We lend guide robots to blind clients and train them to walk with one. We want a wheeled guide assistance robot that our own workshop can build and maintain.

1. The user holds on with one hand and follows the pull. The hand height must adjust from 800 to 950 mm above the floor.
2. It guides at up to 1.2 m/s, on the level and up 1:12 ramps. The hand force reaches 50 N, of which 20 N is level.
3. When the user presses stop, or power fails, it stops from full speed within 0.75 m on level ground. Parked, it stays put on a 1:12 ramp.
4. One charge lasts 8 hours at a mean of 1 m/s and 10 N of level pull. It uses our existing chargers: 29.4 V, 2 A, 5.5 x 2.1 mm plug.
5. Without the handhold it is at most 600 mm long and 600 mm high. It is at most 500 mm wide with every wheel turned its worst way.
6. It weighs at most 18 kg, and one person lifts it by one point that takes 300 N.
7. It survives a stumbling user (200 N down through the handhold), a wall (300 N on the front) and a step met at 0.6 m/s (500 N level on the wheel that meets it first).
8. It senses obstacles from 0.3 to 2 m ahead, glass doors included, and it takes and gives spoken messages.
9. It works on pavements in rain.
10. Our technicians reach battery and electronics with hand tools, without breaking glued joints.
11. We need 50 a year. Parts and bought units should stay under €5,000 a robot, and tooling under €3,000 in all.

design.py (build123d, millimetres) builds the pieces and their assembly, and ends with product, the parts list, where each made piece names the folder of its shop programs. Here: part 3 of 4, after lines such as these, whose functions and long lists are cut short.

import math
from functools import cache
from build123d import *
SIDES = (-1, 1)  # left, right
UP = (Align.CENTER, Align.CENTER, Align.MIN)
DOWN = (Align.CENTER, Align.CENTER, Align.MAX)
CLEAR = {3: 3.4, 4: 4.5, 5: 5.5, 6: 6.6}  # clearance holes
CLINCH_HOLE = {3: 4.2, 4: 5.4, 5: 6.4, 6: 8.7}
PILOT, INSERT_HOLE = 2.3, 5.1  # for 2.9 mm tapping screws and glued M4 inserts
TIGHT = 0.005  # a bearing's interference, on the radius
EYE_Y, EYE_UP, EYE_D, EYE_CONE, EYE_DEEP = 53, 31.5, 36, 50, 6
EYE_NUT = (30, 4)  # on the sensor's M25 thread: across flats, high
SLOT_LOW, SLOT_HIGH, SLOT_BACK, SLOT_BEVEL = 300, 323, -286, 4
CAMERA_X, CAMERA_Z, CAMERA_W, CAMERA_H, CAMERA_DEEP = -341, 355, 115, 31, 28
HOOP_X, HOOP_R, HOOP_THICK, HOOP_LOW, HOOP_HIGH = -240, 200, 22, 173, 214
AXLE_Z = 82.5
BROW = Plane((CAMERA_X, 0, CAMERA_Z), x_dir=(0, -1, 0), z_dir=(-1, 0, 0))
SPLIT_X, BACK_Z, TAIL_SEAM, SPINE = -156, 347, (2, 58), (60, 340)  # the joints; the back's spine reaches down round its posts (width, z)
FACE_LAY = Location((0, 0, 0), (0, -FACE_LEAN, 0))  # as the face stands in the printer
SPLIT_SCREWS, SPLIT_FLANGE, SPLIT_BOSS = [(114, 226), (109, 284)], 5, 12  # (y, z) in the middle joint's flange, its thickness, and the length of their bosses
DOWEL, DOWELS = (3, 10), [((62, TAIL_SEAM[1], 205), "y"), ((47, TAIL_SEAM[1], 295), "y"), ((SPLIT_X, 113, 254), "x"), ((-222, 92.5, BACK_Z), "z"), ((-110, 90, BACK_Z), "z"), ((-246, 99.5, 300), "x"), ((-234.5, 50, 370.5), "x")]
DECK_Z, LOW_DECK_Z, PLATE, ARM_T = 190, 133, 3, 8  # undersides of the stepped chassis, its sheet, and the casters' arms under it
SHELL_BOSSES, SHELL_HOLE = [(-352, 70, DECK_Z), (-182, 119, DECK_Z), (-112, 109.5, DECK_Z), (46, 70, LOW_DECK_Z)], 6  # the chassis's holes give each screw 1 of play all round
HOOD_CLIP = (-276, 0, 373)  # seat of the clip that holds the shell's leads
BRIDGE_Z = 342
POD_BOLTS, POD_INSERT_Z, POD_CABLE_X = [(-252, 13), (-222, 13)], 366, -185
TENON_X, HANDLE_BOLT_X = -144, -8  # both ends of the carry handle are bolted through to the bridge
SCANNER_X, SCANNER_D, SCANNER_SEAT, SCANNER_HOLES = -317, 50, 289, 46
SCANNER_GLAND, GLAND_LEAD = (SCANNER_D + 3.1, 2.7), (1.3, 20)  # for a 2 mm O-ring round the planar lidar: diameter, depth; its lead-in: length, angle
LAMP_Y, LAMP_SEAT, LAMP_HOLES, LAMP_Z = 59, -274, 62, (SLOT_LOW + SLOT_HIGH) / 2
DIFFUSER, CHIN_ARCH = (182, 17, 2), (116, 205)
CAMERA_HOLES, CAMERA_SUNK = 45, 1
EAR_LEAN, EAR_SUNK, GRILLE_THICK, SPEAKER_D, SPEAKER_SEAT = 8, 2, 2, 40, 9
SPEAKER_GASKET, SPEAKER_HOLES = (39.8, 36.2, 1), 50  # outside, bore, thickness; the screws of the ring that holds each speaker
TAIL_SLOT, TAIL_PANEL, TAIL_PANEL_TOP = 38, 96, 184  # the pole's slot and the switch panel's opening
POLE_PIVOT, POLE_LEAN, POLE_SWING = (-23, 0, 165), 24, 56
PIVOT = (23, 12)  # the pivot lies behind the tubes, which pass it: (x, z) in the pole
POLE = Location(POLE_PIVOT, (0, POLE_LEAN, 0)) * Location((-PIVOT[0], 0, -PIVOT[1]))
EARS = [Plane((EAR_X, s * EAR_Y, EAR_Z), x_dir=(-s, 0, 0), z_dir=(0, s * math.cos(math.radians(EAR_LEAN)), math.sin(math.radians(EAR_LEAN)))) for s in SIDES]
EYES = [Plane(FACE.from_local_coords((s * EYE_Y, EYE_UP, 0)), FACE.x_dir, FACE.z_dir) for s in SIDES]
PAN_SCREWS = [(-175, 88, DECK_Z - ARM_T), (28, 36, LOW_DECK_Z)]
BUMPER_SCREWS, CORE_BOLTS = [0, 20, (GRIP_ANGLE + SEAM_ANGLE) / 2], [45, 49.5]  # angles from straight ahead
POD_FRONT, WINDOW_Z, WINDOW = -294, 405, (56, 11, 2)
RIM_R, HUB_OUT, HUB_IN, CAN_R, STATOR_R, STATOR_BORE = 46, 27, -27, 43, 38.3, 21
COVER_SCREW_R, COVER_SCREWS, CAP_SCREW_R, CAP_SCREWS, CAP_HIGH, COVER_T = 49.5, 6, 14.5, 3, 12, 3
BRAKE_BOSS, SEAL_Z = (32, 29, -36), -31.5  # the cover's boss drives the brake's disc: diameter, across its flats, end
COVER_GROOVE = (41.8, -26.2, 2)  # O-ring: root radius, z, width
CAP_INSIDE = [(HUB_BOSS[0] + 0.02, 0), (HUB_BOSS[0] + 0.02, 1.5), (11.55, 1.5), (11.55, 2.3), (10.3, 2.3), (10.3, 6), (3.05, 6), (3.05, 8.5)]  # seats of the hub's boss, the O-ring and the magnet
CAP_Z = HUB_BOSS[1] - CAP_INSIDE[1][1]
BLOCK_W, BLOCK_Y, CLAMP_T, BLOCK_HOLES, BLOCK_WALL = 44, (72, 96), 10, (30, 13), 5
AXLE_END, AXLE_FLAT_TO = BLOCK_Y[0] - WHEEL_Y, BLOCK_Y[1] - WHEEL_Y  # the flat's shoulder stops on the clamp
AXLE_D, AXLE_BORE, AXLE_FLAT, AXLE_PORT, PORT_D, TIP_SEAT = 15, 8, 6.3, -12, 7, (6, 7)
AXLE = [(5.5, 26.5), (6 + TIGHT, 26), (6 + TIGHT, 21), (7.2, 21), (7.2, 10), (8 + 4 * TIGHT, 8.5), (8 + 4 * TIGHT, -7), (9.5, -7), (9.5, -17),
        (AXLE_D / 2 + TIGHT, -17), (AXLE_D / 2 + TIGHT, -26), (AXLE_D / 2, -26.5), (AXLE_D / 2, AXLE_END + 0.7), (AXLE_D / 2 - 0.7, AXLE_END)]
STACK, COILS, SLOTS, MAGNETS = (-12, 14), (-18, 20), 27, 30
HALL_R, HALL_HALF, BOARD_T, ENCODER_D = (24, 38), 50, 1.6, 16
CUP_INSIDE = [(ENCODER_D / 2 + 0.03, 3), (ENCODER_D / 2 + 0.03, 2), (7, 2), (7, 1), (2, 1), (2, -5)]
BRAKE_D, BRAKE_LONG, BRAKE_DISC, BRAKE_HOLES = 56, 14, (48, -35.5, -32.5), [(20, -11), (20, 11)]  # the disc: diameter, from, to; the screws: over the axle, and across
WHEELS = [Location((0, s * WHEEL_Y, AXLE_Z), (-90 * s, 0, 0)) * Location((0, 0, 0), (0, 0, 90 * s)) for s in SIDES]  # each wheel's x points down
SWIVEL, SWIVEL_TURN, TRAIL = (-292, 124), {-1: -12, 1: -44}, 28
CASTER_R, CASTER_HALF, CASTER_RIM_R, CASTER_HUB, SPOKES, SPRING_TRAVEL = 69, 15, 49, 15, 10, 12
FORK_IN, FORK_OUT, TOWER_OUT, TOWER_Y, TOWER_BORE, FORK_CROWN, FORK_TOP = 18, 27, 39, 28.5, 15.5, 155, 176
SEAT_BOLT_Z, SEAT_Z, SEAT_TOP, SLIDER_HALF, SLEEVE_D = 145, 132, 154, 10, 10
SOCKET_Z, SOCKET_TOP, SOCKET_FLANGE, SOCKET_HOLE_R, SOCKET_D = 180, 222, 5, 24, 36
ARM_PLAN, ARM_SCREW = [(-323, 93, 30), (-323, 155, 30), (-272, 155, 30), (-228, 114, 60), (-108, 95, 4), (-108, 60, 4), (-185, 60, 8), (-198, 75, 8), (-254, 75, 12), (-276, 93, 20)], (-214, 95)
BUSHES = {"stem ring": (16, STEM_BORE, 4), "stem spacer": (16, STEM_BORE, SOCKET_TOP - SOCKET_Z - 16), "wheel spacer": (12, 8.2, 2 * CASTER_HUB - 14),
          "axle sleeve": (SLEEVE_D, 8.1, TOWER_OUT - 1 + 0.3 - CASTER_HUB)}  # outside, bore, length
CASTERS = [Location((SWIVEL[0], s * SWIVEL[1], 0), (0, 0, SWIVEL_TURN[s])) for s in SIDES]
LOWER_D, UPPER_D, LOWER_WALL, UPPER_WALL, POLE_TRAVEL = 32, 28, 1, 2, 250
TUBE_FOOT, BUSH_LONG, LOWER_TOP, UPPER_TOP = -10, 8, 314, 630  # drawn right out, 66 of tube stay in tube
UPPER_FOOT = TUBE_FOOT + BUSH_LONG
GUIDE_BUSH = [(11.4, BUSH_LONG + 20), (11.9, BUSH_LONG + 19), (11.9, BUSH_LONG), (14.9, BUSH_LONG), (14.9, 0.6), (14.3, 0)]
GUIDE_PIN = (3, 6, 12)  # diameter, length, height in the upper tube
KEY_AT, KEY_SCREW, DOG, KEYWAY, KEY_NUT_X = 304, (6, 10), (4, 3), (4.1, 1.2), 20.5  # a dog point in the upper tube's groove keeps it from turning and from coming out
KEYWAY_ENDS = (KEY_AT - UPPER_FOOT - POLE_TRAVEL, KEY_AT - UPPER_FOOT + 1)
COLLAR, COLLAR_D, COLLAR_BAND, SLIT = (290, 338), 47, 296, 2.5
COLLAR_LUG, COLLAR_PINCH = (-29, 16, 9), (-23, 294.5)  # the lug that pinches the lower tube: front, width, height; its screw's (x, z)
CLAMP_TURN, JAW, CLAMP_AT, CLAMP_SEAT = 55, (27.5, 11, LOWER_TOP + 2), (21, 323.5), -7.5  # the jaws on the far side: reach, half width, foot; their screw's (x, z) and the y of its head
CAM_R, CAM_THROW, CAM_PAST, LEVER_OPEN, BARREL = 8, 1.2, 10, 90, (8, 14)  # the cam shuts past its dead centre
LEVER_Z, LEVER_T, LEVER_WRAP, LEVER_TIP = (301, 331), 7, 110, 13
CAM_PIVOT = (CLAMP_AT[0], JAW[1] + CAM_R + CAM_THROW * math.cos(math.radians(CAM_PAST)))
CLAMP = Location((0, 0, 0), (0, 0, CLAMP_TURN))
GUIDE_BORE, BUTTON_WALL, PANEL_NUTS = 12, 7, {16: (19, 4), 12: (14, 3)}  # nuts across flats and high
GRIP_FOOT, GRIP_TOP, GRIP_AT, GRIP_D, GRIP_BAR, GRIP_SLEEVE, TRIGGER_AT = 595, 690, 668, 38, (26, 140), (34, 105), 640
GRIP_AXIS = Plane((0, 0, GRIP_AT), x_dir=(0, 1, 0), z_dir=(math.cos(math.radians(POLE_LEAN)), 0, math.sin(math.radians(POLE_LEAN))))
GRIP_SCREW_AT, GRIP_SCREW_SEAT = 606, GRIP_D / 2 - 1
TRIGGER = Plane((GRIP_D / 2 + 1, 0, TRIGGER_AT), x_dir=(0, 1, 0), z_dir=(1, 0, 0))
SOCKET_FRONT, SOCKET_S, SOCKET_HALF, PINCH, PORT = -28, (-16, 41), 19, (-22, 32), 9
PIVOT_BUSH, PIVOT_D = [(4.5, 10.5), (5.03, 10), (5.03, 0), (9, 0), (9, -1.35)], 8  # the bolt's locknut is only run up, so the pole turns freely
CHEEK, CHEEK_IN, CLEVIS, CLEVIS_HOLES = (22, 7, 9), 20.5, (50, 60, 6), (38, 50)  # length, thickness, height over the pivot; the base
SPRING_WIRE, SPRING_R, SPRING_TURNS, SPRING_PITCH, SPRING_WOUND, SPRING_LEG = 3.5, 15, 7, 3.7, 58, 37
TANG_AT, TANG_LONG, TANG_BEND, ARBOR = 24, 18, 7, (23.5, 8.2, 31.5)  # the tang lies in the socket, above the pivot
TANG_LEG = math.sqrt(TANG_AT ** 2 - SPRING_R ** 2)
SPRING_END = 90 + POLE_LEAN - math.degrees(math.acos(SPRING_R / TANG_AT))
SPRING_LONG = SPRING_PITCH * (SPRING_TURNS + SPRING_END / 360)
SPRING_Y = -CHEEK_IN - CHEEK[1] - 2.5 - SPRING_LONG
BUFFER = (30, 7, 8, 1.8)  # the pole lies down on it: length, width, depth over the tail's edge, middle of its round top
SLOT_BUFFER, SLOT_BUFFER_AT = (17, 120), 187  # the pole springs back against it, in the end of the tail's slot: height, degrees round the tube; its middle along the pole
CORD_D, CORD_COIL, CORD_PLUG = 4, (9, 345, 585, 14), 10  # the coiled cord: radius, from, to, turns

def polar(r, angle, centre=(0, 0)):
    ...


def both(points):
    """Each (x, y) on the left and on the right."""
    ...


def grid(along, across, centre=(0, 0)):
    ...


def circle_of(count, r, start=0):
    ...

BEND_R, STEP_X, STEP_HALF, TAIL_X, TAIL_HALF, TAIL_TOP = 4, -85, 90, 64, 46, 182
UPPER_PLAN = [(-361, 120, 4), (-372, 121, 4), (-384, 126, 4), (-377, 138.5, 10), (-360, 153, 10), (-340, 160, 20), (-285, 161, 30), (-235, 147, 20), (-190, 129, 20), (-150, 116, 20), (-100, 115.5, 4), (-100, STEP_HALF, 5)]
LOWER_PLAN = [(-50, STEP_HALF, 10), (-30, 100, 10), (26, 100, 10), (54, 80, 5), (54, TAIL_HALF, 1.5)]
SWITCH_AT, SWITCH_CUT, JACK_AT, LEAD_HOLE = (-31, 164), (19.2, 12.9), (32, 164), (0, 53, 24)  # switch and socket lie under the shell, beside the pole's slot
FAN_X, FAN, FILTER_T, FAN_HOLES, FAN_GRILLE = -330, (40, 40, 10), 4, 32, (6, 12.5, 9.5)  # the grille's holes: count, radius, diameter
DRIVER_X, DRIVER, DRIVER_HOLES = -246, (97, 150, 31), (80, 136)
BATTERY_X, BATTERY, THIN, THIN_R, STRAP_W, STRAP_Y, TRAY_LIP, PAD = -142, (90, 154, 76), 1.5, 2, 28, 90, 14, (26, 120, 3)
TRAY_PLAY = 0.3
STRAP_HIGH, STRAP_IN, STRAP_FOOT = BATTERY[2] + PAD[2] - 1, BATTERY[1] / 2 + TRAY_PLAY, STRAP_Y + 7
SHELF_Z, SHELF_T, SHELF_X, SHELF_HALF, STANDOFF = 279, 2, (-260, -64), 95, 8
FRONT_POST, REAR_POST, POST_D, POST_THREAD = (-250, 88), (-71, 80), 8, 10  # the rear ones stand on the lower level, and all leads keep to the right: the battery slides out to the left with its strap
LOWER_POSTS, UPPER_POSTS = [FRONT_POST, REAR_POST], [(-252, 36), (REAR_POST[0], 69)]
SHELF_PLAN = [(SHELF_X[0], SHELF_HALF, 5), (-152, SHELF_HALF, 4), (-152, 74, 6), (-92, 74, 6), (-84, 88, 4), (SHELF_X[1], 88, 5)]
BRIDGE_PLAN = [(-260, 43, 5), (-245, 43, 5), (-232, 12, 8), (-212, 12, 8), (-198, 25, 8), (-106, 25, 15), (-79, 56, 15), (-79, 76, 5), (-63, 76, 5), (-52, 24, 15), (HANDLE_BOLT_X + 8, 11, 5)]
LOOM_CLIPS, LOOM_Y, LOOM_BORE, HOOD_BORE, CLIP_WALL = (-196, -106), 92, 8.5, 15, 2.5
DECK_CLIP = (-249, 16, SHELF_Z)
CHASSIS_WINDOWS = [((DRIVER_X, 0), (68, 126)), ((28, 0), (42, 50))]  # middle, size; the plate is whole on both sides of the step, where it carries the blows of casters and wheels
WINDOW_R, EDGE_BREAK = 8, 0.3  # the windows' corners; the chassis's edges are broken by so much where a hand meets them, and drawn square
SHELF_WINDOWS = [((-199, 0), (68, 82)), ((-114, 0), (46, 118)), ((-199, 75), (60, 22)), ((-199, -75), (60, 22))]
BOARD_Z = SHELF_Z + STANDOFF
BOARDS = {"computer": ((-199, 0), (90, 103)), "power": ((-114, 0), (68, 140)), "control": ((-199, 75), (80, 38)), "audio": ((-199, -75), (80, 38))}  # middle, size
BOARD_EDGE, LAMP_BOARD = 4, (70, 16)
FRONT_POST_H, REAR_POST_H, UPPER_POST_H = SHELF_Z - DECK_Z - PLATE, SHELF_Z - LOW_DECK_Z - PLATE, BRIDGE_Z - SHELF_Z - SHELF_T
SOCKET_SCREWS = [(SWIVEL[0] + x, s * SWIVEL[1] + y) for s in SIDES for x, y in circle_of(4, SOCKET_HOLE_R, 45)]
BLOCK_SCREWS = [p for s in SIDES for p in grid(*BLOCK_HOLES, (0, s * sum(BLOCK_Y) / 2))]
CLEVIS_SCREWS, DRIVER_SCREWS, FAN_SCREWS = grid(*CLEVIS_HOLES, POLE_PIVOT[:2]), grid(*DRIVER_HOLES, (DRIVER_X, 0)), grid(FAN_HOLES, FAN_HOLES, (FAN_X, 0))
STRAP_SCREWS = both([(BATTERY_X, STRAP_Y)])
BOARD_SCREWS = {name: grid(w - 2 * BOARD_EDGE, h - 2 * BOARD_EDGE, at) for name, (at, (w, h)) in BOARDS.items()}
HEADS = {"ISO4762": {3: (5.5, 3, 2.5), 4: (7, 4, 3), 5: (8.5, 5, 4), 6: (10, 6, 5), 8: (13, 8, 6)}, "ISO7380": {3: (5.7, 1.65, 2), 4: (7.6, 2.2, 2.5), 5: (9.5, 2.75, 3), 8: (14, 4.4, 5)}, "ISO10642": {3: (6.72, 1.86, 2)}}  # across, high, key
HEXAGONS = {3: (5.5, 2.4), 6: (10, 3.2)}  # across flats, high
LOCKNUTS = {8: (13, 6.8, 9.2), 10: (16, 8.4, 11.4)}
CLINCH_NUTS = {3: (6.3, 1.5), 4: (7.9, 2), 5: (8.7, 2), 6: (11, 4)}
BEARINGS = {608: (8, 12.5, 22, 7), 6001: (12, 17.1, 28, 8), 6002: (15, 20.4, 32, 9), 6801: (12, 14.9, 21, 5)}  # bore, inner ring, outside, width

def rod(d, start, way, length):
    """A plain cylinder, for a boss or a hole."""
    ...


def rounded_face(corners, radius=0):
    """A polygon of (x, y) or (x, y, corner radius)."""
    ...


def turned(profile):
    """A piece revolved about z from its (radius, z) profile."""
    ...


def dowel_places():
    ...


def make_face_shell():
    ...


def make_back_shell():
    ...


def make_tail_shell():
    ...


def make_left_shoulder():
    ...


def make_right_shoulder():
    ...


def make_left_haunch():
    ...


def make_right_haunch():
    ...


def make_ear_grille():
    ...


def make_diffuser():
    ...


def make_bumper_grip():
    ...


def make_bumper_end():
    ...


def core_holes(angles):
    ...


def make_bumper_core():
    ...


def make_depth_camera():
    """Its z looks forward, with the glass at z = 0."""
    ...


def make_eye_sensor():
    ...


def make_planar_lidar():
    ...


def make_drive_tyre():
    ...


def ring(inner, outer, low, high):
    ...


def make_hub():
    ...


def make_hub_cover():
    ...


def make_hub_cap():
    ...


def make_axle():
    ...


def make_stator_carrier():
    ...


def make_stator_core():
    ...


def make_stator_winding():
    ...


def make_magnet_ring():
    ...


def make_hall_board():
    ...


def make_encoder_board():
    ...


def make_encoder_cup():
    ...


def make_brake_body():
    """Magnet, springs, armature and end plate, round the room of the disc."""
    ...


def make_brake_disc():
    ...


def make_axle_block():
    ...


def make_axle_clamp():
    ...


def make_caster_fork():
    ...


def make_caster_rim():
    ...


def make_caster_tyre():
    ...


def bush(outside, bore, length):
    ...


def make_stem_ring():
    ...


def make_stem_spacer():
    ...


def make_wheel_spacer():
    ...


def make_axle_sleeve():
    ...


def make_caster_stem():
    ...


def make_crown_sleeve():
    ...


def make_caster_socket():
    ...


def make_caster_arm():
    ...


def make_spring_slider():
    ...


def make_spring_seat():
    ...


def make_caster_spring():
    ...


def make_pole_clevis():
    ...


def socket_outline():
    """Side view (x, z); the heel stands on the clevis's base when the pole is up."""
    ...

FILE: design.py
def make_pole_socket():
    with BuildPart() as piece:
        with BuildSketch(Plane.XZ):
            add(rounded_face(socket_outline()))
        extrude(amount=SOCKET_HALF, both=True)
        with Locations((SOCKET_FRONT, 0, TUBE_FOOT + 2)):  # the slit drains the tube too
            Box(36, SLIT, 60, align=UP, mode=Mode.SUBTRACT)
        x, z = PINCH
        add([rod(LOWER_D + 0.05, (0, 0, TUBE_FOOT), (0, 0, 1), 60), rod(PORT, (0, 0, TUBE_FOOT), (0, 0, -1), 10), rod(10, (PIVOT[0], -20, PIVOT[1]), (0, 1, 0), 40),
             rod(SPRING_WIRE + 0.2, (PIVOT[0], -SOCKET_HALF, PIVOT[1] + TANG_AT), (0, 1, 0), 9), rod(CLEAR[5], (x, 0, z), (0, -1, 0), 30), rod(5, (x, 0, z), (0, 1, 0), 30)], mode=Mode.SUBTRACT)
    return piece.part


def make_pivot_bush():
    return turned([*PIVOT_BUSH, (PIVOT_D / 2 + 0.05, PIVOT_BUSH[-1][1]), (PIVOT_D / 2 + 0.05, PIVOT_BUSH[0][1])])


def make_spring_arbor():
    return bush(*ARBOR)


def make_pole_spring():
    r, start = SPRING_WIRE / 2, Vector(*polar(SPRING_R, SPRING_END), SPRING_LONG)
    corner = start + Vector(*polar(TANG_LEG, SPRING_END + 90), 0)
    with BuildPart() as piece:
        with BuildLine():
            FilletPolyline(start, corner, corner + Vector(0, 0, TANG_LONG), radius=TANG_BEND)
        with BuildSketch(Plane(start, z_dir=corner - start)):
            Circle(r)
        sweep()
        add([ring(SPRING_R - r - 0.05, SPRING_R + r + 0.05, -r - 0.05, SPRING_LONG + r + 0.05), rod(SPRING_WIRE, (SPRING_R, 0, 0), (0, -1, 0), SPRING_LEG)])
    return piece.part


def make_pole_buffer():
    """Its origin is the middle of the tail's top edge."""
    long, wide, deep, top = BUFFER
    with BuildPart() as piece:
        with BuildSketch(Plane.XZ):
            add(rounded_face([(-wide / 2, -deep, 0), (wide / 2, -deep, 0), (wide / 2, top + wide / 2, wide / 2 - 0.01), (-wide / 2, top + wide / 2, wide / 2 - 0.01)]))
            Rectangle(PLATE - 0.3, deep, align=(Align.CENTER, Align.MAX), mode=Mode.SUBTRACT)
        extrude(amount=long / 2, both=True)
    return piece.part


def make_slot_buffer():
    """A flat strip, bent into the slot's end. Its origin is on the pole's axis."""
    tall, wrap = SLOT_BUFFER
    with BuildPart() as piece:
        with BuildSketch(Plane.XZ.rotated((0, 0, 180 - wrap / 2))):
            with Locations((LOWER_D / 2, 0)):
                Rectangle((TAIL_SLOT - LOWER_D) / 2, tall, align=(Align.MIN, Align.CENTER))
        revolve(axis=Axis.Z, revolution_arc=wrap)
    return piece.part


def make_lower_tube():
    with BuildPart() as piece:
        add(bush(LOWER_D, LOWER_D - 2 * LOWER_WALL, LOWER_TOP - TUBE_FOOT))
        add(rod(KEYWAY[0], (0, 0, KEY_AT - TUBE_FOOT), (1, 0, 0), LOWER_D), mode=Mode.SUBTRACT)
    return piece.part


def make_upper_tube():
    with BuildPart() as piece:
        add(bush(UPPER_D, UPPER_D - 2 * UPPER_WALL, UPPER_TOP - UPPER_FOOT))
        add([rod(GUIDE_PIN[0] - 4 * TIGHT, (0, 0, GUIDE_PIN[2]), (1, 0, 0), UPPER_D), *[rod(PILOT, (0, 0, GRIP_SCREW_AT - UPPER_FOOT), (0, s, 0), UPPER_D) for s in SIDES]], mode=Mode.SUBTRACT)
        with BuildSketch(Plane.YZ.offset(UPPER_D / 2)):
            with Locations((0, sum(KEYWAY_ENDS) / 2)):
                SlotCenterToCenter(KEYWAY_ENDS[1] - KEYWAY_ENDS[0], KEYWAY[0], rotation=90)
        extrude(amount=-KEYWAY[1], mode=Mode.SUBTRACT)
    return piece.part


def make_guide_bush():
    with BuildPart() as piece:
        add(turned([*GUIDE_BUSH, (GUIDE_BORE / 2, 0), (GUIDE_BORE / 2, GUIDE_BUSH[0][1])]))
        add(rod(GUIDE_PIN[0] + 0.1, (UPPER_D / 2 - GUIDE_PIN[1] - 0.3, 0, BUSH_LONG + GUIDE_PIN[2]), (1, 0, 0), 10), mode=Mode.SUBTRACT)
    return piece.part


def make_pole_collar():
    (low, high), (front, wide, tall), (reach, half, foot) = COLLAR, COLLAR_LUG, JAW
    with BuildPart() as piece:
        with BuildSketch(Plane.XY.offset(low)):
            Circle(COLLAR_D / 2)
        extrude(amount=high - low)
        fillet(piece.edges().group_by(Axis.Z)[-1], 2)
        add([ring(COLLAR_D / 2 - 0.25, COLLAR_D, COLLAR_BAND, COLLAR_BAND + 0.8), CLAMP * rod(2 * (CAM_R + CAM_THROW) + 1, (*CAM_PIVOT, LEVER_Z[0] - 0.5), (0, 0, 1), 40)], mode=Mode.SUBTRACT)  # seam; room for the cam
        with BuildSketch(Plane.XY.offset(low)):  # lug
            with Locations((front + 8, 0)):
                RectangleRounded(16, wide, 3)
        extrude(amount=tall)
        with BuildSketch(Plane(CLAMP).offset(foot - 2)):  # jaws
            add(rounded_face([(10, -half, 0), (reach, -half, 2), (reach, half, 2), (10, half, 0)]))
        extrude(amount=high - foot)
        with BuildSketch(Plane(CLAMP).offset(LOWER_TOP)):  # relief under the jaws
            Polygon((0, 0), polar(60, -50), (60, 0), polar(60, 60), align=None)
        extrude(amount=foot - LOWER_TOP, mode=Mode.SUBTRACT)
        with Locations(CLAMP * Location((COLLAR_D / 2, 0, foot)), Location((-COLLAR_D / 2, 0, LOWER_TOP - 32))):  # slits
            Box(24, SLIT, 30, align=UP, mode=Mode.SUBTRACT)
        (x, z), (u, w) = COLLAR_PINCH, CLAMP_AT
        add([rod(LOWER_D + 0.2, (0, 0, low), (0, 0, 1), LOWER_TOP - low), rod(UPPER_D + 0.25, (0, 0, low), (0, 0, 1), 60), rod(CLEAR[6], (0, 0, KEY_AT), (1, 0, 0), 40), rod(CLEAR[3], (x, -20, z), (0, 1, 0), 40),
             rod(6.2, (x, 3 - wide / 2, z), (0, -1, 0), 20), CLAMP * rod(CLEAR[4], (u, -20, w), (0, 1, 0), 40), CLAMP * rod(7.6, (u, CLAMP_SEAT, w), (0, -1, 0), 20)], mode=Mode.SUBTRACT)
        for d, face, deep in ((6, Plane((KEY_NUT_X, 0, KEY_AT), x_dir=(0, 0, 1), z_dir=(-1, 0, 0)), 10), (3, Plane((x, wide / 2 - 3, z), x_dir=(1, 0, 0), z_dir=(0, 1, 0)), 20)):  # each screw draws its nut home
            with BuildSketch(face):
                RegularPolygon(HEXAGONS[d][0] / 2 + 0.15, 6, major_radius=False)
            extrude(amount=deep, mode=Mode.SUBTRACT)
    return piece.part


def make_clamp_lever():
    """It lies round the collar when shut; open, the end of its slot meets the screw."""
    (low, high), r = LEVER_Z, COLLAR_D / 2 + 0.03
    centre = polar(CAM_THROW, CAM_PAST - 90, CAM_PIVOT)
    with BuildPart() as piece:
        with BuildSketch(Plane.XY.offset(low)):
            Circle(r + LEVER_T)
            Circle(r, mode=Mode.SUBTRACT)
            Polygon((0, 0), centre, (centre[0], 60), polar(60, LEVER_WRAP), align=None, mode=Mode.INTERSECT)
            with Locations(centre):
                Circle(CAM_R)
        extrude(amount=high - low)
        with BuildSketch(Plane((*polar(r, LEVER_WRAP), 0), x_dir=(*polar(1, LEVER_WRAP + 90), 0), z_dir=(*polar(1, LEVER_WRAP), 0))):  # the tip stands off, for a finger
            with BuildLine():
                Polyline((4, high), (0, high), (0, low), (4, low))
                ThreePointArc((4, low), (LEVER_TIP, (low + high) / 2), (4, high))
            make_face()
        extrude(amount=LEVER_T)
        fillet(piece.edges().filter_by(GeomType.CIRCLE).sort_by(lambda edge: (edge @ 0.5).X)[0], 3)
        add(rod(BARREL[0] + 0.2, (*CAM_PIVOT, CLAMP_AT[1] - BARREL[1] / 2 - 0.2), (0, 0, 1), 20), mode=Mode.SUBTRACT)
        with Locations((CAM_PIVOT[0] - 2.4, CAM_PIVOT[1] + 2.03, CLAMP_AT[1])):
            Box(15, 15, 4.8, align=(Align.MIN, Align.MAX, Align.CENTER), mode=Mode.SUBTRACT)
    return piece.part


def make_barrel_nut():
    with BuildPart() as piece:
        Cylinder(BARREL[0] / 2, BARREL[1])
        Cylinder(2, BARREL[0], rotation=(90, 0, 0), mode=Mode.SUBTRACT)
    return piece.part


def make_key_screw():
    """Its shoulder, at z = 0, seats on the lower tube."""
    (d, long), (dog, reach) = KEY_SCREW, DOG
    with BuildPart() as piece:
        add(turned([(0, -reach), (dog / 2, -reach), (dog / 2, 0), (d / 2, 0), (d / 2, long - reach), (0, long - reach)]))
        with BuildSketch(Plane.XY.offset(long - reach)):
            RegularPolygon(1.5, 6, major_radius=False)
        extrude(amount=-3.5, mode=Mode.SUBTRACT)
    return piece.part


def make_grip():
    (bar, long), (sleeve, covered) = GRIP_BAR, GRIP_SLEEVE
    with BuildPart() as piece:
        add(rod(GRIP_D, (0, 0, GRIP_FOOT), (0, 0, 1), GRIP_TOP - GRIP_FOOT))
        chamfer(piece.edges().filter_by(GeomType.CIRCLE), 2)
        add(GRIP_AXIS.location * turned([(0, 0), (sleeve / 2 - 2, 0), (sleeve / 2 - 2, long - covered - 5), (sleeve / 2, long - covered - 2), (sleeve / 2, long - covered), (bar / 2, long - covered), (bar / 2, long - 1), (bar / 2 - 1, long), (0, long)]))
        add(rod(18, (0, 0, TRIGGER_AT), (1, 0, 0), GRIP_D / 2 + 1))
        add([rod(UPPER_D + 0.2, (0, 0, GRIP_FOOT), (0, 0, 1), UPPER_TOP - GRIP_FOOT), rod(23, (0, 0, GRIP_FOOT), (0, 0, 1), GRIP_TOP - GRIP_FOOT - BUTTON_WALL - PANEL_NUTS[16][1])], mode=Mode.SUBTRACT)
        add([rod(d, (0, s * y, GRIP_SCREW_AT), (0, s, 0), GRIP_D) for d, y in ((CLEAR[3], 0), (6.4, GRIP_SCREW_SEAT)) for s in SIDES], mode=Mode.SUBTRACT)
        for d, face in ((16, Plane.XY.offset(GRIP_TOP)), (12, TRIGGER)):
            add(rod(d + 0.4, face.origin, -face.z_dir, BUTTON_WALL), mode=Mode.SUBTRACT)
            with BuildSketch(face.offset(0.1 - BUTTON_WALL)):
                RegularPolygon(PANEL_NUTS[d][0] / 2 + 0.3, 6, major_radius=False)
            extrude(amount=-8, mode=Mode.SUBTRACT)
    return piece.part


def make_grip_sleeve():
    return bush(GRIP_SLEEVE[0], GRIP_BAR[0] + 0.05, GRIP_SLEEVE[1])


def make_stop_button():
    return turned([(0, 19), (8, 18), (12, 16), (12, 12), (6, 11), (6, 6), (10, 6), (10, 0), (8, 0), (8, -12), (7, -12), (7, -24), (3, -24), (3, -29), (0, -29)])


def make_grip_switch():
    return turned([(0, 4), (4.5, 3.6), (4.5, 2), (7, 1.5), (7, 0), (6, 0), (6, -12), (3, -12), (3, -16), (0, -16)])


def mirrored(half):
    """A whole outline from its half at +y."""
    return [*half, *[(x, -y, r) for x, y, r in half[::-1]]]


def chassis_holes():
    """(diameter, centres) in plan."""
    return [(SHELL_HOLE, both([b[:2] for b in SHELL_BOSSES])), (CLEAR[4], [*both([*LOWER_POSTS, ARM_SCREW]), *SOCKET_SCREWS, *STRAP_SCREWS, *core_holes(CORE_BOLTS)]), (CLEAR[5], BLOCK_SCREWS),
            (CLINCH_HOLE[4], [*DRIVER_SCREWS, *both([PAN_SCREWS[1][:2]])]), (CLINCH_HOLE[3], FAN_SCREWS), (CLINCH_HOLE[5], CLEVIS_SCREWS), (SPRING_WIRE + 0.5, [(POLE_PIVOT[0] - SPRING_R, SPRING_Y)]),
            (SOCKET_D + 0.3, both([SWIVEL])), (FAN_GRILLE[2], [(FAN_X + x, y) for x, y in circle_of(*FAN_GRILLE[:2])]), (LEAD_HOLE[2], [LEAD_HOLE[:2]])]


def plate(corners, holes, windows=()):
    with BuildSketch() as face:
        add(rounded_face(corners))
        for d, centres in holes:
            with Locations(*centres):
                Circle(d / 2, mode=Mode.SUBTRACT)
        for middle, size in windows:
            with Locations(middle):
                RectangleRounded(*size, WINDOW_R, mode=Mode.SUBTRACT)
    return face.sketch

def make_chassis():
    top, low, inner, outer = DECK_Z + PLATE, LOW_DECK_Z + PLATE, BEND_R, BEND_R + PLATE
    with BuildPart() as piece:
        with BuildSketch(Plane.XZ):
            add(rounded_face([(-400, top, 0), (-400, DECK_Z, 0), (STEP_X - PLATE, DECK_Z, inner), (STEP_X - PLATE, LOW_DECK_Z, outer), (TAIL_X, LOW_DECK_Z, outer), (TAIL_X, TAIL_TOP, 0),
                              (TAIL_X - PLATE, TAIL_TOP, 0), (TAIL_X - PLATE, low, inner), (STEP_X, low, inner), (STEP_X, top, outer)]))
        extrude(amount=170, both=True)
        with BuildSketch(Plane.XY.offset(120)):
            add(plate(mirrored([*UPPER_PLAN, *LOWER_PLAN, (80, TAIL_HALF, 0)]), chassis_holes(), CHASSIS_WINDOWS))
        extrude(amount=80, mode=Mode.INTERSECT)
        with BuildSketch(Plane.YZ.offset(TAIL_X)):
            with Locations(SWITCH_AT):
                Rectangle(*SWITCH_CUT)
            with Locations(JACK_AT):
                Circle(4.1)
        extrude(amount=-PLATE, mode=Mode.SUBTRACT)
    return piece.part


def shelf_face():
    return plate(mirrored(SHELF_PLAN), [(CLEAR[4], both(LOWER_POSTS + UPPER_POSTS)), (CLINCH_HOLE[3], sum(BOARD_SCREWS.values(), []))], SHELF_WINDOWS)


def make_upper_deck():
    with BuildPart() as piece:
        extrude(shelf_face(), amount=SHELF_T, dir=(0, 0, 1))
    return piece.part


def bridge_face():
    return plate(mirrored(BRIDGE_PLAN), [(CLEAR[4], both(UPPER_POSTS)), (CLINCH_HOLE[4], [(TENON_X, 0)]), (CLINCH_HOLE[6], [(HANDLE_BOLT_X, 0)])])


def make_bridge():
    with BuildPart() as piece:
        extrude(bridge_face(), amount=PLATE, dir=(0, 0, 1))
    return piece.part


def post(length):
    with BuildPart() as piece:
        Cylinder(POST_D / 2, length, align=UP)
        add([rod(4, (0, 0, z), (0, 0, way), POST_THREAD) for z, way in ((0, 1), (length, -1))], mode=Mode.SUBTRACT)
    return piece.part


def make_front_post():
    return post(FRONT_POST_H)


def make_rear_post():
    return post(REAR_POST_H)


def make_upper_post():
    return post(UPPER_POST_H)


def tray_plan(half):
    return plate(mirrored([(-half, 70, 0), (-40, 70, 2), (-STRAP_W / 2, STRAP_FOOT, 4), (STRAP_W / 2, STRAP_FOOT, 4), (40, 70, 2), (half, 70, 0)]), [(CLEAR[4], both([(0, STRAP_Y)]))], [((0, 0), (60, 116))])


def make_battery_tray():
    inside = BATTERY[0] / 2 + TRAY_PLAY
    with BuildPart() as piece:
        with BuildSketch(Plane.XZ):
            side = [(inside + THIN, 0, THIN_R + THIN), (inside + THIN, TRAY_LIP, 0), (inside, TRAY_LIP, 0), (inside, THIN, THIN_R)]
            add(rounded_face([*side, *[(-x, z, r) for x, z, r in side[::-1]]]))
        extrude(amount=100, both=True)
        extrude(tray_plan(60), amount=20, dir=(0, 0, 1), mode=Mode.INTERSECT)
    return piece.part


def make_battery_strap():
    """Its x runs across the robot."""
    side = [(STRAP_IN, STRAP_HIGH, THIN_R), (STRAP_IN, 0, THIN_R + THIN), (STRAP_FOOT, 0, 0), (STRAP_FOOT, THIN, 0), (STRAP_IN + THIN, THIN, THIN_R), (STRAP_IN + THIN, STRAP_HIGH + THIN, THIN_R + THIN)]
    with BuildPart() as piece:
        with BuildSketch(Plane.XZ):
            add(rounded_face([*side, *[(-x, z, r) for x, z, r in side[::-1]]]))
        extrude(amount=STRAP_W / 2, both=True)
        add([rod(CLEAR[4], (s * STRAP_Y, 0, 0), (0, 0, 1), THIN) for s in SIDES], mode=Mode.SUBTRACT)
    return piece.part


def make_battery_pad():
    with BuildPart() as piece:
        Box(*PAD, align=UP)
    return piece.part


def make_battery():
    with BuildPart() as piece:
        Box(*BATTERY, align=UP)
        fillet(piece.edges(), 3)
    return piece.part


def make_motor_driver():
    long, wide, high = DRIVER
    with BuildPart() as piece:
        extrude(plate(mirrored([(-long / 2, wide / 2, 3), (long / 2, wide / 2, 3)]), [(CLEAR[4], grid(*DRIVER_HOLES))]), amount=3, dir=(0, 0, 1))
        Box(long, wide - 28, high, align=UP)
        with Locations(*[(0, s * (wide / 2 - 10), 3) for s in SIDES]):  # terminal blocks
            Box(62, 10, 17, align=UP)
        with Locations((0, 0, high)):
            with GridLocations(8, 0, 11, 1):
                Box(4.5, wide, 7, align=DOWN, mode=Mode.SUBTRACT)
    return piece.part


def board(size, holes):
    with BuildPart() as piece:
        with BuildSketch():
            RectangleRounded(*size, 2)
            with Locations(*holes):
                Circle(1.6, mode=Mode.SUBTRACT)
        extrude(amount=BOARD_T)
    return piece.part


def deck_board(name):
    w, h = BOARDS[name][1]
    return board((w, h), grid(w - 2 * BOARD_EDGE, h - 2 * BOARD_EDGE))


def make_power_board():
    return deck_board("power")


def make_control_board():
    return deck_board("control")


def make_audio_board():
    return deck_board("audio")


def make_lamp_board():
    return board(LAMP_BOARD, [(s * LAMP_HOLES / 2, 0) for s in SIDES])


def make_computer():
    with BuildPart() as piece:
        add(deck_board("computer"))
        with Locations((4, 0, BOARD_T)):  # the module in its socket
            Box(48, 70, 7, align=UP)
        with Locations(*[(-35, y, BOARD_T) for y in (-22, -4, 16)]):  # USB and Ethernet sockets
            Box(18, 15, 14, align=UP)
        with Locations((38, 0, BOARD_T)):  # header
            Box(5, 52, 8.5, align=UP)
    return piece.part


def fan_frame(size, high):
    with BuildPart() as fan:
        with BuildSketch():
            RectangleRounded(size, size, 3)
            Circle(size / 2 - 1.5, mode=Mode.SUBTRACT)
            Circle(size / 4)
            with PolarLocations(size * 0.35, 7):
                Rectangle(size * 0.3, 2.4, rotation=25)
        extrude(amount=high)
    return fan.part


def make_computer_cooler():
    with BuildPart() as piece:
        Box(46, 62, 14, align=UP)
        with Locations((0, 0, 3)):
            with GridLocations(4, 0, 11, 1):
                Box(2.6, 70, 12, align=UP, mode=Mode.SUBTRACT)
        with Locations((0, 0, 14)):
            add(fan_frame(40, 8))
    return piece.part


def make_fan():
    with BuildPart() as piece:
        add(fan_frame(FAN[0], FAN[2]))
        with GridLocations(FAN_HOLES, FAN_HOLES, 2, 2):
            Hole(CLEAR[3] / 2)
    return piece.part


def make_fan_filter():
    with BuildPart() as piece:
        with BuildSketch():
            RectangleRounded(*FAN[:2], 3)
            Circle(FAN[0] / 2 - 2, mode=Mode.SUBTRACT)
            with PolarLocations(0, 4, angular_range=180):
                Rectangle(FAN[0] - 2, 1.5)
            with GridLocations(FAN_HOLES, FAN_HOLES, 2, 2):
                Circle(CLEAR[3] / 2, mode=Mode.SUBTRACT)
        extrude(amount=FILTER_T)
    return piece.part


def make_speaker():
    r = SPEAKER_D / 2
    return turned([(0, -2), (6, -3), (r - 3, -0.5), (r - 3, 0), (r, 0), (r, -3), (r - 3, -3), (11, -7), (11, -13), (0, -13)])


def make_speaker_ring():
    with BuildPart() as piece:
        with BuildSketch():
            Circle(SPEAKER_D / 2 + 2.5)
            SlotOverall(SPEAKER_HOLES + 9, 9)
            Circle(SPEAKER_D / 2 - 2.5, mode=Mode.SUBTRACT)
            with Locations(*[(s * SPEAKER_HOLES / 2, 0) for s in SIDES]):
                Circle(CLEAR[3] / 2, mode=Mode.SUBTRACT)
        extrude(amount=THIN)
    return piece.part


def make_microphone():
    return turned([(0, 0), (3, 0), (3, -5), (0, -5)])


def grommet(hole, bore):
    r = hole / 2
    return turned([(bore / 2, -2), (r, -2), (r + 1, -0.8), (r + 1, 0), (r, 0), (r, PLATE), (r + 2.5, PLATE), (r + 2.5, PLATE + 2), (bore / 2, PLATE + 2)])


def loom_clip(bore):
    with BuildPart() as piece:
        Box(10, bore + 4, CLIP_WALL + bore + 1, align=UP)
        with Locations((0, 0, CLIP_WALL + bore / 2)):
            Cylinder(bore / 2, 10, rotation=(0, 90, 0), mode=Mode.SUBTRACT)
            Box(10, 0.3 * bore, bore, align=UP, mode=Mode.SUBTRACT)
    return piece.part


def make_main_switch():
    end = SWITCH_CUT[0] / 2 - 0.1
    with BuildPart() as piece:
        Box(21, 15, 2, align=UP)
        Box(2 * end - 4, 12.7, 11, align=DOWN)
        Box(7.8, 4.8, 17.1, align=DOWN)
        with BuildSketch(Plane.XZ):
            Polygon((-8.3, 2), (8.3, 2), (8.3, 5.1), (0, 3.2), (-8.3, 3), align=None)
        extrude(amount=5, both=True)
        with BuildSketch(Plane.XZ):  # two arms snap behind the sheet
            Polygon((end - 2, -11), (end - 0.5, -11), (end + 0.6, -PLATE - 0.05), (end, -PLATE - 0.05), (end, -0.5), (end - 0.9, -0.5), (end - 1.2, -10), (end - 2, -10), align=None)
            mirror(about=Plane.YZ)
        extrude(amount=3, both=True)
    return piece.part


def make_charge_socket():
    """Closed at the back, and dead behind its diode, so that rain does no harm and no cap has to be felt for."""
    return turned([(0, -13), (3.25, -13), (3.25, -8), (4, -8), (4, 0), (5, 0), (5, 2), (2.85, 2), (2.85, -7), (1, -7), (1, 0), (0, 0)])


@cache
def screw(standard, d, length):
    across, high, key = HEADS[standard][d]
    r, shank = across / 2, [(0, -length), (0.39 * d, -length), (d / 2, 0.12 * d - length)]
    head = {"ISO4762": [(d / 2, 0), (r, 0), (r, 0.9 * high), (0.9 * r, high), (0, high)], "ISO10642": [(d / 2, -high), (r, 0), (0, 0)],
            "ISO7380": [(d / 2, 0), (r, 0), (r, 0.15 * high), (0.9 * r, 0.42 * high), (0.7 * r, 0.75 * high), (0.42 * r, high), (0, high)]}[standard]
    with BuildPart() as piece:
        add(turned(shank + head))
        with BuildSketch(Plane.XY.offset(head[-1][1])):
            RegularPolygon(key / 2, 6, major_radius=False)
        extrude(amount=-0.55 * high, mode=Mode.SUBTRACT)
    return piece.part


@cache
def tapping_screw(length):
    with BuildPart() as piece:
        add(turned([(0, -length), (0.3, -length), (1.45, 2.3 - length), (1.45, 0), (2.75, 0), (2.75, 1.4), (1.8, 2.4), (0, 2.4)]))
        with Locations((0, 0, 2.4)):
            Box(3, 0.6, 1.3, align=DOWN, mode=Mode.SUBTRACT)
            Box(0.6, 3, 1.3, align=DOWN, mode=Mode.SUBTRACT)
    return piece.part


def hexagon(flats, high, bore, crown=0):
    """A nut, or a locknut with its crown."""
    with BuildPart() as piece:
        with BuildSketch():
            RegularPolygon(flats / 2, 6, major_radius=False)
        extrude(amount=high)
        if crown:
            Cylinder(0.46 * flats, crown, align=UP)
        Hole(bore / 2)
    return piece.part


def locknut(d):
    return hexagon(*LOCKNUTS[d][:2], bore=d, crown=LOCKNUTS[d][2])


@cache
def clinch_nut(d):
    across, high = CLINCH_NUTS[d]
    return turned([(d / 2, -0.9), (CLINCH_HOLE[d] / 2, -0.9), (CLINCH_HOLE[d] / 2, 0), (across / 2, 0), (across / 2, high), (d / 2, high)])


def insert(d, length):
    return turned([(d / 2, 0), (d / 2 + 0.5, 0), (d / 2 + 0.5, -length), (d / 2, -length)])


def inner_ring(number):
    bore, ring, _, wide = BEARINGS[number]
    return bush(ring, bore, wide)


def outer_ring(number):
    _, ring, outside, wide = BEARINGS[number]
    return bush(outside, ring + 0.2, wide)


def make_set_screw():
    return turned([(0, -8), (1, -8), (1.5, -7.5), (1.5, 0), (0.8, 0), (0.8, -2), (0, -2)])


def o_ring(middle, cord):
    with BuildPart() as piece:
        Torus(middle, cord / 2)
    return piece.part


def make_thumb_screw():
    return turned([(0, -8), (1.5, -8), (1.5, 0), (6, 0), (6, 2.5), (0, 2.5)])


def make_shaft_seal():
    return turned([(12, 0), (12, 5), (10.5, 5), (10.5, 1.5), (9, 1.5), (8.5, 4.5), (AXLE_D / 2, 3.5), (8, 0)])


def pin(d, length):
    with BuildPart() as piece:
        Cylinder(d / 2, length, align=UP)
        chamfer(piece.edges().filter_by(GeomType.CIRCLE), 0.4)
    return piece.part


def make_encoder_magnet():
    with BuildPart() as piece:
        Cylinder(3, 2.5, align=UP)
    return piece.part


def seat(at, way=(0, 0, 1)):
    """The place of a screw or nut whose z points that way."""
    return Plane(at, z_dir=way).location


def on(points, z, way=1):
    return [seat((x, y, z), (0, 0, way)) for x, y in points]


def high(z, flip=False):
    return Location((0, 0, z), (180 * flip, 0, 0))


if __name__ == "__main__":
    TOP, LOW_TOP, SHELF_TOP = DECK_Z + PLATE, LOW_DECK_Z + PLATE, SHELF_Z + SHELF_T
    HUBS = [c * Location((TRAIL, 0, CASTER_R), (90, 0, 0)) for c in CASTERS]
    TOWERS = [(c * Location((TRAIL, s * TOWER_Y, 0)), s) for c in CASTERS for s in SIDES]
    BLOCKS = [Location((0, s * sum(BLOCK_Y) / 2, AXLE_Z), (0, 0, 180 * (s < 0))) for s in SIDES]
    LAMPS = [Plane((x, y, z), x_dir=(0, -1, 0), z_dir=(-1, 0, 0)).location for x, y, z in (*[(LAMP_SEAT + BOARD_T, s * LAMP_Y, LAMP_Z) for s in SIDES], (POD_FRONT + 13 + BOARD_T, 0, WINDOW_Z))]
    BOSSES = [(x, s * y, z) for x, y, z in SHELL_BOSSES for s in SIDES]
    WELLS = [(x, s * y, z) for x, y, z in PAN_SCREWS for s in SIDES]
    STANDOFFS = sum(BOARD_SCREWS.values(), [])
    JAWS, SPRING = POLE * CLAMP, Plane((POLE_PIVOT[0], SPRING_Y, POLE_PIVOT[2]), x_dir=(-1, 0, 0), z_dir=(0, 1, 0)).location
    CLIPS = [Location((x, LOOM_Y, TOP)) for x in LOOM_CLIPS]
    HOOD_CLIPS = [Location(at, (180, 0, 90)) for at in (DECK_CLIP, HOOD_CLIP)]
    TAIL = Plane.YZ.offset(TAIL_X).location
    CHEEK_OUT, SLEEVE_OUT = CHEEK_IN + CHEEK[1], CASTER_HUB + BUSHES["axle sleeve"][2]
    PX, _, PZ = POLE_PIVOT

    def copies(shape, places):
        return [place * shape for place in places]

    def in_each(frames, places):
        return [frame * place for frame in frames for place in places]

    assembly = Compound(children=[
        Location() * make_chassis(),  # Chassis-1
        *copies(clinch_nut(4), [*on(DRIVER_SCREWS, DECK_Z, -1), *[seat((x, y, LOW_TOP)) for x, y, z in WELLS[2:]], seat((TENON_X, 0, BRIDGE_Z), (0, 0, -1))]),  # Clinch nut M4
        *copies(clinch_nut(3), on(FAN_SCREWS, DECK_Z, -1)),  # Clinch nut M3
        *copies(clinch_nut(5), on(CLEVIS_SCREWS, LOW_DECK_Z, -1)),  # Clinch nut M5
        seat((HANDLE_BOLT_X, 0, BRIDGE_Z), (0, 0, -1)) * clinch_nut(6),  # Clinch nut M6-1
        Location((*LEAD_HOLE[:2], LOW_DECK_Z)) * grommet(LEAD_HOLE[2], LEAD_HOLE[2] - 4),  # Grommet-1
        *copies(loom_clip(LOOM_BORE), CLIPS),  # Loom clip
        *copies(loom_clip(HOOD_BORE), HOOD_CLIPS),  # Hood clip
        TAIL * Location(SWITCH_AT) * make_main_switch(),  # Main switch-1
        TAIL * Location(JACK_AT) * make_charge_socket(),  # Charge socket-1
        TAIL * Location((*JACK_AT, -PLATE - 4)) * hexagon(13, 4, bore=8),  # Socket nut-1
        Location((TAIL_X - PLATE / 2, 0, TAIL_TOP)) * make_pole_buffer(),  # Pole buffer-1
        *copies(make_axle_block(), [b * Location((0, 0, 0), (90, 0, 0)) for b in BLOCKS]),  # Axle block
        *copies(screw("ISO4762", 5, 12), on(BLOCK_SCREWS, LOW_TOP)),  # Block screw
        *copies(make_axle_clamp(), in_each(BLOCKS, [high(-AXLE_FLAT - CLAMP_T)])),  # Axle clamp
        *copies(screw("ISO4762", 5, 20), on(BLOCK_SCREWS, AXLE_Z - AXLE_FLAT - CLAMP_T, -1)),  # Clamp screw
        *copies(make_brake_body(), WHEELS),  # Brake body
        *copies(make_brake_disc(), WHEELS),  # Brake disc
        *copies(screw("ISO4762", 4, 10), in_each(WHEELS, on([(-x, y) for x, y in BRAKE_HOLES], AXLE_FLAT_TO - BLOCK_WALL, -1))),  # Brake screw
        *copies(make_axle(), WHEELS),  # Axle
        *copies(bush(PORT_D + 0.1, PORT_D - 0.8, 5), in_each(WHEELS, [seat((5, 0, AXLE_PORT), (1, 0, 0))])),  # Port sleeve
        *copies(bush(AXLE_BORE + 0.1, AXLE_BORE - 0.8, 45), in_each(WHEELS, [high(AXLE_END)])),  # Axle liner
        *copies(make_stator_carrier(), WHEELS),  # Stator carrier
        *copies(make_stator_core(), WHEELS),  # Stator core
        *copies(make_stator_winding(), WHEELS),  # Stator winding
        *copies(make_hall_board(), in_each(WHEELS, [high(COILS[0], True)])),  # Hall board
        *copies(make_encoder_cup(), in_each(WHEELS, [high(AXLE[0][1])])),  # Encoder cup
        *copies(make_encoder_board(), in_each(WHEELS, [high(AXLE[0][1] + CUP_INSIDE[1][1])])),  # Encoder board
        *copies(make_hub(), WHEELS),  # Hub
        *copies(make_magnet_ring(), WHEELS),  # Magnet ring
        *copies(inner_ring(6801), in_each(WHEELS, [high(21)])),  # Hub bearing inner
        *copies(outer_ring(6801), in_each(WHEELS, [high(21)])),  # Hub bearing outer
        *copies(make_hub_cover(), WHEELS),  # Hub cover
        *copies(inner_ring(6002), in_each(WHEELS, [high(-26)])),  # Cover bearing inner
        *copies(outer_ring(6002), in_each(WHEELS, [high(-26)])),  # Cover bearing outer
        *copies(make_shaft_seal(), in_each(WHEELS, [high(SEAL_Z)])),  # Shaft seal
        *copies(o_ring(COVER_GROOVE[0] + 0.7, 1.5), in_each(WHEELS, [high(COVER_GROOVE[1] + COVER_GROOVE[2] / 2)])),  # Cover O-ring
        *copies(screw("ISO10642", 3, 8), in_each(WHEELS, on(circle_of(COVER_SCREWS, COVER_SCREW_R), HUB_IN - COVER_T, -1))),  # Cover screw
        *copies(make_hub_cap(), in_each(WHEELS, [high(CAP_Z)])),  # Hub cap
        *copies(o_ring(11, 1), in_each(WHEELS, [high(CAP_Z + (CAP_INSIDE[2][1] + CAP_INSIDE[3][1]) / 2)])),  # Cap O-ring
        *copies(make_encoder_magnet(), in_each(WHEELS, [high(CAP_Z + CAP_INSIDE[-1][1] - 2.5)])),  # Encoder magnet
        *copies(screw("ISO4762", 3, 14), in_each(WHEELS, on(circle_of(CAP_SCREWS, CAP_SCREW_R, -20), CAP_Z + CAP_HIGH - 3.5))),  # Cap screw
        *copies(make_drive_tyre(), WHEELS),  # Drive tyre
        *copies(make_caster_socket(), on(both([SWIVEL]), 0)),  # Caster socket
        *copies(make_caster_arm(), [high(DECK_Z, True), high(DECK_Z - ARM_T)]),  # Caster arm
        *copies(screw("ISO4762", 4, 16), on(SOCKET_SCREWS, TOP + SOCKET_FLANGE)),  # Socket screw
        *copies(screw("ISO7380", 4, 10), on(both([ARM_SCREW]), TOP)),  # Arm screw
        *copies(outer_ring(6001), in_each(CASTERS, [high(SOCKET_Z), high(SOCKET_TOP - 8)])),  # Swivel bearing outer
        *copies(inner_ring(6001), in_each(CASTERS, [high(SOCKET_Z), high(SOCKET_TOP - 8)])),  # Swivel bearing inner
        *copies(make_stem_spacer(), in_each(CASTERS, [high(SOCKET_Z + 8)])),  # Stem spacer
        *copies(make_stem_ring(), in_each(CASTERS, [high(SOCKET_TOP)])),  # Stem ring
        *copies(make_crown_sleeve(), CASTERS),  # Crown sleeve
        *copies(make_caster_stem(), CASTERS),  # Caster stem
        *copies(locknut(10), in_each(CASTERS, [high(SOCKET_TOP + BUSHES["stem ring"][2])])),  # Stem nut
        *copies(make_caster_fork(), CASTERS),  # Caster fork
        *copies(make_spring_seat(), [t * high(SEAT_BOLT_Z) for t, s in TOWERS]),  # Spring seat
        *copies(screw("ISO7380", 5, 16), [t * seat((0, s * (TOWER_OUT - 1 - TOWER_Y), SEAT_BOLT_Z), (0, s, 0)) for t, s in TOWERS]),  # Seat screw
        *copies(make_caster_spring(), [t * high(CASTER_R + SLIDER_HALF) for t, s in TOWERS]),  # Caster spring
        *copies(make_spring_slider(), [t * high(CASTER_R) for t, s in TOWERS]),  # Spring slider
        *copies(make_axle_sleeve(), in_each(HUBS, [high(CASTER_HUB), high(-CASTER_HUB, True)])),  # Axle sleeve
        *copies(bush(16, 8.4, 1.6), [*in_each(HUBS, [high(SLEEVE_OUT), high(-SLEEVE_OUT, True)]), seat((PX, -CHEEK_OUT - ARBOR[2], PZ), (0, -1, 0))]),  # Washer M8
        *copies(screw("ISO7380", 8, 90), in_each(HUBS, [high(SLEEVE_OUT + 1.6)])),  # Axle bolt
        *copies(locknut(8), [*in_each(HUBS, [high(-SLEEVE_OUT - 1.6, True)]), seat((PX, -CHEEK_OUT - ARBOR[2] - 1.6, PZ), (0, -1, 0))]),  # Locknut M8
        *copies(make_wheel_spacer(), in_each(HUBS, [high(7 - CASTER_HUB)])),  # Wheel spacer
        *copies(inner_ring(608), in_each(HUBS, [high(CASTER_HUB - 7), high(-CASTER_HUB)])),  # Wheel bearing inner
        *copies(outer_ring(608), in_each(HUBS, [high(CASTER_HUB - 7), high(-CASTER_HUB)])),  # Wheel bearing outer
        *copies(make_caster_rim(), HUBS),  # Caster rim
        *copies(make_caster_tyre(), HUBS),  # Caster tyre
        Location((PX, 0, LOW_TOP)) * make_pole_clevis(),  # Pole clevis-1
        *copies(screw("ISO4762", 5, 12), on(CLEVIS_SCREWS, LOW_TOP + CLEVIS[2])),  # Clevis screw
        *copies(make_pivot_bush(), [seat((PX, s * SOCKET_HALF, PZ), (0, -s, 0)) for s in SIDES]),  # Pivot bush
        seat((PX, CHEEK_OUT, PZ), (0, 1, 0)) * screw("ISO4762", PIVOT_D, 100),  # Pivot bolt-1
        seat((PX, -CHEEK_OUT, PZ), (0, -1, 0)) * make_spring_arbor(),  # Spring arbor-1
        SPRING * make_pole_spring(),  # Pole spring-1
        POLE * make_pole_socket(),  # Pole socket-1
        POLE * high(SOCKET_S[0]) * bush(PORT + 0.4, CORD_D, 10),  # Cord bush-1
        POLE * seat((PINCH[0], -SOCKET_HALF, PINCH[1]), (0, -1, 0)) * screw("ISO4762", 5, 35),  # Pinch screw-1
        POLE * high(TUBE_FOOT) * make_lower_tube(),  # Lower tube-1
        POLE * make_pole_collar(),  # Pole collar-1
        POLE * seat((COLLAR_PINCH[0], 3 - COLLAR_LUG[1] / 2, COLLAR_PINCH[1]), (0, -1, 0)) * screw("ISO4762", 3, 14),  # Collar screw-1
        POLE * Location((COLLAR_PINCH[0], COLLAR_LUG[1] / 2 - 3, COLLAR_PINCH[1]), (-90, 0, 0)) * hexagon(*HEXAGONS[3], 3),  # Collar nut-1
        POLE * Location((KEY_NUT_X, 0, KEY_AT), (0, -90, 0)) * hexagon(*HEXAGONS[6], 6),  # Key nut-1
        POLE * seat((LOWER_D / 2, 0, KEY_AT), (1, 0, 0)) * make_key_screw(),  # Key screw-1
        JAWS * make_clamp_lever(),  # Clamp lever-1
        JAWS * Location((*CAM_PIVOT, CLAMP_AT[1])) * make_barrel_nut(),  # Barrel nut-1
        JAWS * seat((CLAMP_AT[0], CLAMP_SEAT, CLAMP_AT[1]), (0, -1, 0)) * screw("ISO4762", 4, 30),  # Clamp bolt-1
        POLE * high(TUBE_FOOT) * make_guide_bush(),  # Guide bush-1
        POLE * high(UPPER_FOOT) * make_upper_tube(),  # Upper tube-1
        POLE * seat((UPPER_D / 2 - 0.1, 0, UPPER_FOOT + GUIDE_PIN[2]), (-1, 0, 0)) * pin(*GUIDE_PIN[:2]),  # Guide pin-1
        POLE * high(UPPER_TOP - CORD_PLUG - 2) * bush(UPPER_D - 2 * UPPER_WALL + 0.6, CORD_D, CORD_PLUG),  # Cord plug-1
        POLE * make_grip(),  # Grip-1
        *copies(tapping_screw(9.5), [POLE * seat((0, s * GRIP_SCREW_SEAT, GRIP_SCREW_AT), (0, s, 0)) for s in SIDES]),  # Grip screw
        POLE * GRIP_AXIS.location * high(GRIP_BAR[1] - GRIP_SLEEVE[1]) * make_grip_sleeve(),  # Grip sleeve-1
        POLE * high(GRIP_TOP) * make_stop_button(),  # Stop button-1
        POLE * TRIGGER.location * make_grip_switch(),  # Grip switch-1
        POLE * high(GRIP_TOP - BUTTON_WALL, True) * hexagon(*PANEL_NUTS[16], bore=16),  # Button nut-1
        POLE * TRIGGER.location * high(-BUTTON_WALL, True) * hexagon(*PANEL_NUTS[12], bore=12),  # Switch nut-1
        Location((BATTERY_X, 0, TOP)) * make_battery_tray(),  # Battery tray-1
        Location((BATTERY_X, 0, TOP + THIN)) * make_battery(),  # Battery-1
        Location((BATTERY_X, 0, TOP + THIN + BATTERY[2])) * make_battery_pad(),  # Battery pad-1
        Location((BATTERY_X, 0, TOP + THIN), (0, 0, 90)) * make_battery_strap(),  # Battery strap-1
        Location((DRIVER_X, 0, TOP)) * make_motor_driver(),  # Motor driver-1
        *copies(screw("ISO7380", 4, 10), on(DRIVER_SCREWS, TOP + 3)),  # Chassis screw
        *copies(screw("ISO7380", 4, 16), on(STRAP_SCREWS, TOP + 2 * THIN)),  # Strap screw
        Location((FAN_X, 0, TOP)) * make_fan_filter(),  # Fan filter-1
        Location((FAN_X, 0, TOP + FILTER_T)) * make_fan(),  # Fan-1
        *copies(screw("ISO7380", 3, 20), on(FAN_SCREWS, TOP + FILTER_T + FAN[2])),  # Fan screw
        *copies(make_front_post(), on(both([FRONT_POST]), TOP)),  # Front post
        *copies(make_rear_post(), on(both([REAR_POST]), LOW_TOP)),  # Rear post
        high(SHELF_Z) * make_upper_deck(),  # Upper deck-1
        *copies(bush(CLINCH_HOLE[3], 3, STANDOFF), on(STANDOFFS, SHELF_Z)),  # Standoff
        *copies(make_upper_post(), on(both(UPPER_POSTS), SHELF_TOP)),  # Upper post
        high(BRIDGE_Z) * make_bridge(),  # Bridge-1
        *copies(screw("ISO7380", 4, 20), on(both([FRONT_POST]), DECK_Z - ARM_T, -1)),  # Front post screw
        *copies(screw("ISO7380", 4, 10), [*on(both([REAR_POST]), LOW_DECK_Z, -1), *on(both(UPPER_POSTS), SHELF_Z, -1), *on(both(LOWER_POSTS), SHELF_TOP), *on(both(UPPER_POSTS), BRIDGE_Z + PLATE)]),  # Post screw
        Location((*BOARDS["computer"][0], BOARD_Z)) * make_computer(),  # Computer-1
        Location((BOARDS["computer"][0][0] + 4, 0, BOARD_Z + BOARD_T + 7)) * make_computer_cooler(),  # Computer cooler-1
        Location((*BOARDS["power"][0], BOARD_Z)) * make_power_board(),  # Power board-1
        Location((*BOARDS["control"][0], BOARD_Z)) * make_control_board(),  # Control board-1
        Location((*BOARDS["audio"][0], BOARD_Z)) * make_audio_board(),  # Audio board-1
        *copies(screw("ISO7380", 3, 6), on(STANDOFFS, BOARD_Z + BOARD_T)),  # Board screw
        high(TOP) * make_bumper_core(),  # Bumper core-1
        Location((HOOP_X, 0, 0), (0, 0, 180)) * make_bumper_grip(),  # Bumper grip-1
        *copies(make_bumper_end(), [Location((HOOP_X, 0, 0), (0, 0, 180 + s * BUMPER_SCREWS[2])) for s in SIDES]),  # Bumper end
        *copies(tapping_screw(16), on(core_holes(BUMPER_SCREWS), TOP, -1)),  # Bumper screw
        *copies(screw("ISO7380", 4, 10), on(core_holes(CORE_BOLTS), DECK_Z, -1)),  # Core screw
        FACE_LAY.inverse() * make_face_shell(),  # Face shell-1
        Location() * make_back_shell(),  # Back shell-1
        Location() * make_tail_shell(),  # Tail shell-1
        POLE * high(SLOT_BUFFER_AT) * make_slot_buffer(),  # Slot buffer-1
        Location() * make_left_shoulder(),  # Left shoulder-1
        Location() * make_right_shoulder(),  # Right shoulder-1
        Location() * make_left_haunch(),  # Left haunch-1
        Location() * make_right_haunch(),  # Right haunch-1
        *copies(tapping_screw(16), [seat((SPLIT_X + SPLIT_FLANGE, s * y, z), (1, 0, 0)) for y, z in SPLIT_SCREWS for s in SIDES]),  # Flange screw

        *copies(pin(*DOWEL), dowel_places()),  # Shell dowel
        *copies(insert(4, 6), [*[seat((x, y, z + PLATE), (0, 0, -1)) for x, y, z in BOSSES], *on(both(POD_BOLTS), POD_INSERT_Z, -1)]),  # Insert M4
        *copies(screw("ISO7380", 4, 10), [seat((x, y, z - 0.8), (0, 0, -1)) for x, y, z in BOSSES]),  # Shell screw
        *copies(make_eye_sensor(), [eye.offset(-EYE_DEEP).location for eye in EYES]),  # Eye sensor
        *copies(hexagon(*EYE_NUT, bore=25), [eye.offset(-EYE_DEEP - 7 - EYE_NUT[1]).location for eye in EYES]),  # Eye nut
        BROW.offset(-CAMERA_SUNK).location * make_depth_camera(),  # Depth camera-1
        *copies(make_thumb_screw(), [seat((CAMERA_X + CAMERA_SUNK + CAMERA_DEEP + 3, s * CAMERA_HOLES / 2, CAMERA_Z), (1, 0, 0)) for s in SIDES]),  # Camera screw
        Location((SCANNER_X, 0, SCANNER_SEAT)) * make_planar_lidar(),  # Planar lidar-1
        Location((SCANNER_X, 0, SCANNER_SEAT + SCANNER_GLAND[1] / 2)) * o_ring((SCANNER_D + SCANNER_GLAND[0]) / 4, 2),  # Scanner O-ring-1
        *copies(tapping_screw(9.5), on(grid(SCANNER_HOLES, SCANNER_HOLES, (SCANNER_X, 0)), SCANNER_SEAT - 2, -1)),  # Scanner screw
        Plane((SLOT_BACK + DIFFUSER[2], 0, LAMP_Z), x_dir=(0, -1, 0), z_dir=(-1, 0, 0)).location * make_diffuser(),  # Diffuser-1
        *copies(make_lamp_board(), LAMPS),  # Lamp board
        *copies(tapping_screw(9.5), in_each(LAMPS, on([(s * LAMP_HOLES / 2, 0) for s in SIDES], 0, -1))),  # Lamp screw
        *copies(make_ear_grille(), [ear.offset(-EAR_SUNK - GRILLE_THICK).location for ear in EARS]),  # Ear grille
        *copies(make_speaker(), [ear.offset(-SPEAKER_SEAT - SPEAKER_GASKET[2]).location for ear in EARS]),  # Speaker
        *copies(bush(*SPEAKER_GASKET), [ear.offset(-SPEAKER_SEAT - SPEAKER_GASKET[2]).location for ear in EARS]),  # Speaker gasket
        *copies(make_speaker_ring(), [ear.offset(-SPEAKER_SEAT - 4 - THIN).location for ear in EARS]),  # Speaker ring
        *copies(tapping_screw(9.5), in_each([ear.location for ear in EARS], on([(s * SPEAKER_HOLES / 2, 0) for s in SIDES], -SPEAKER_SEAT - 4 - THIN, -1))),  # Speaker screw
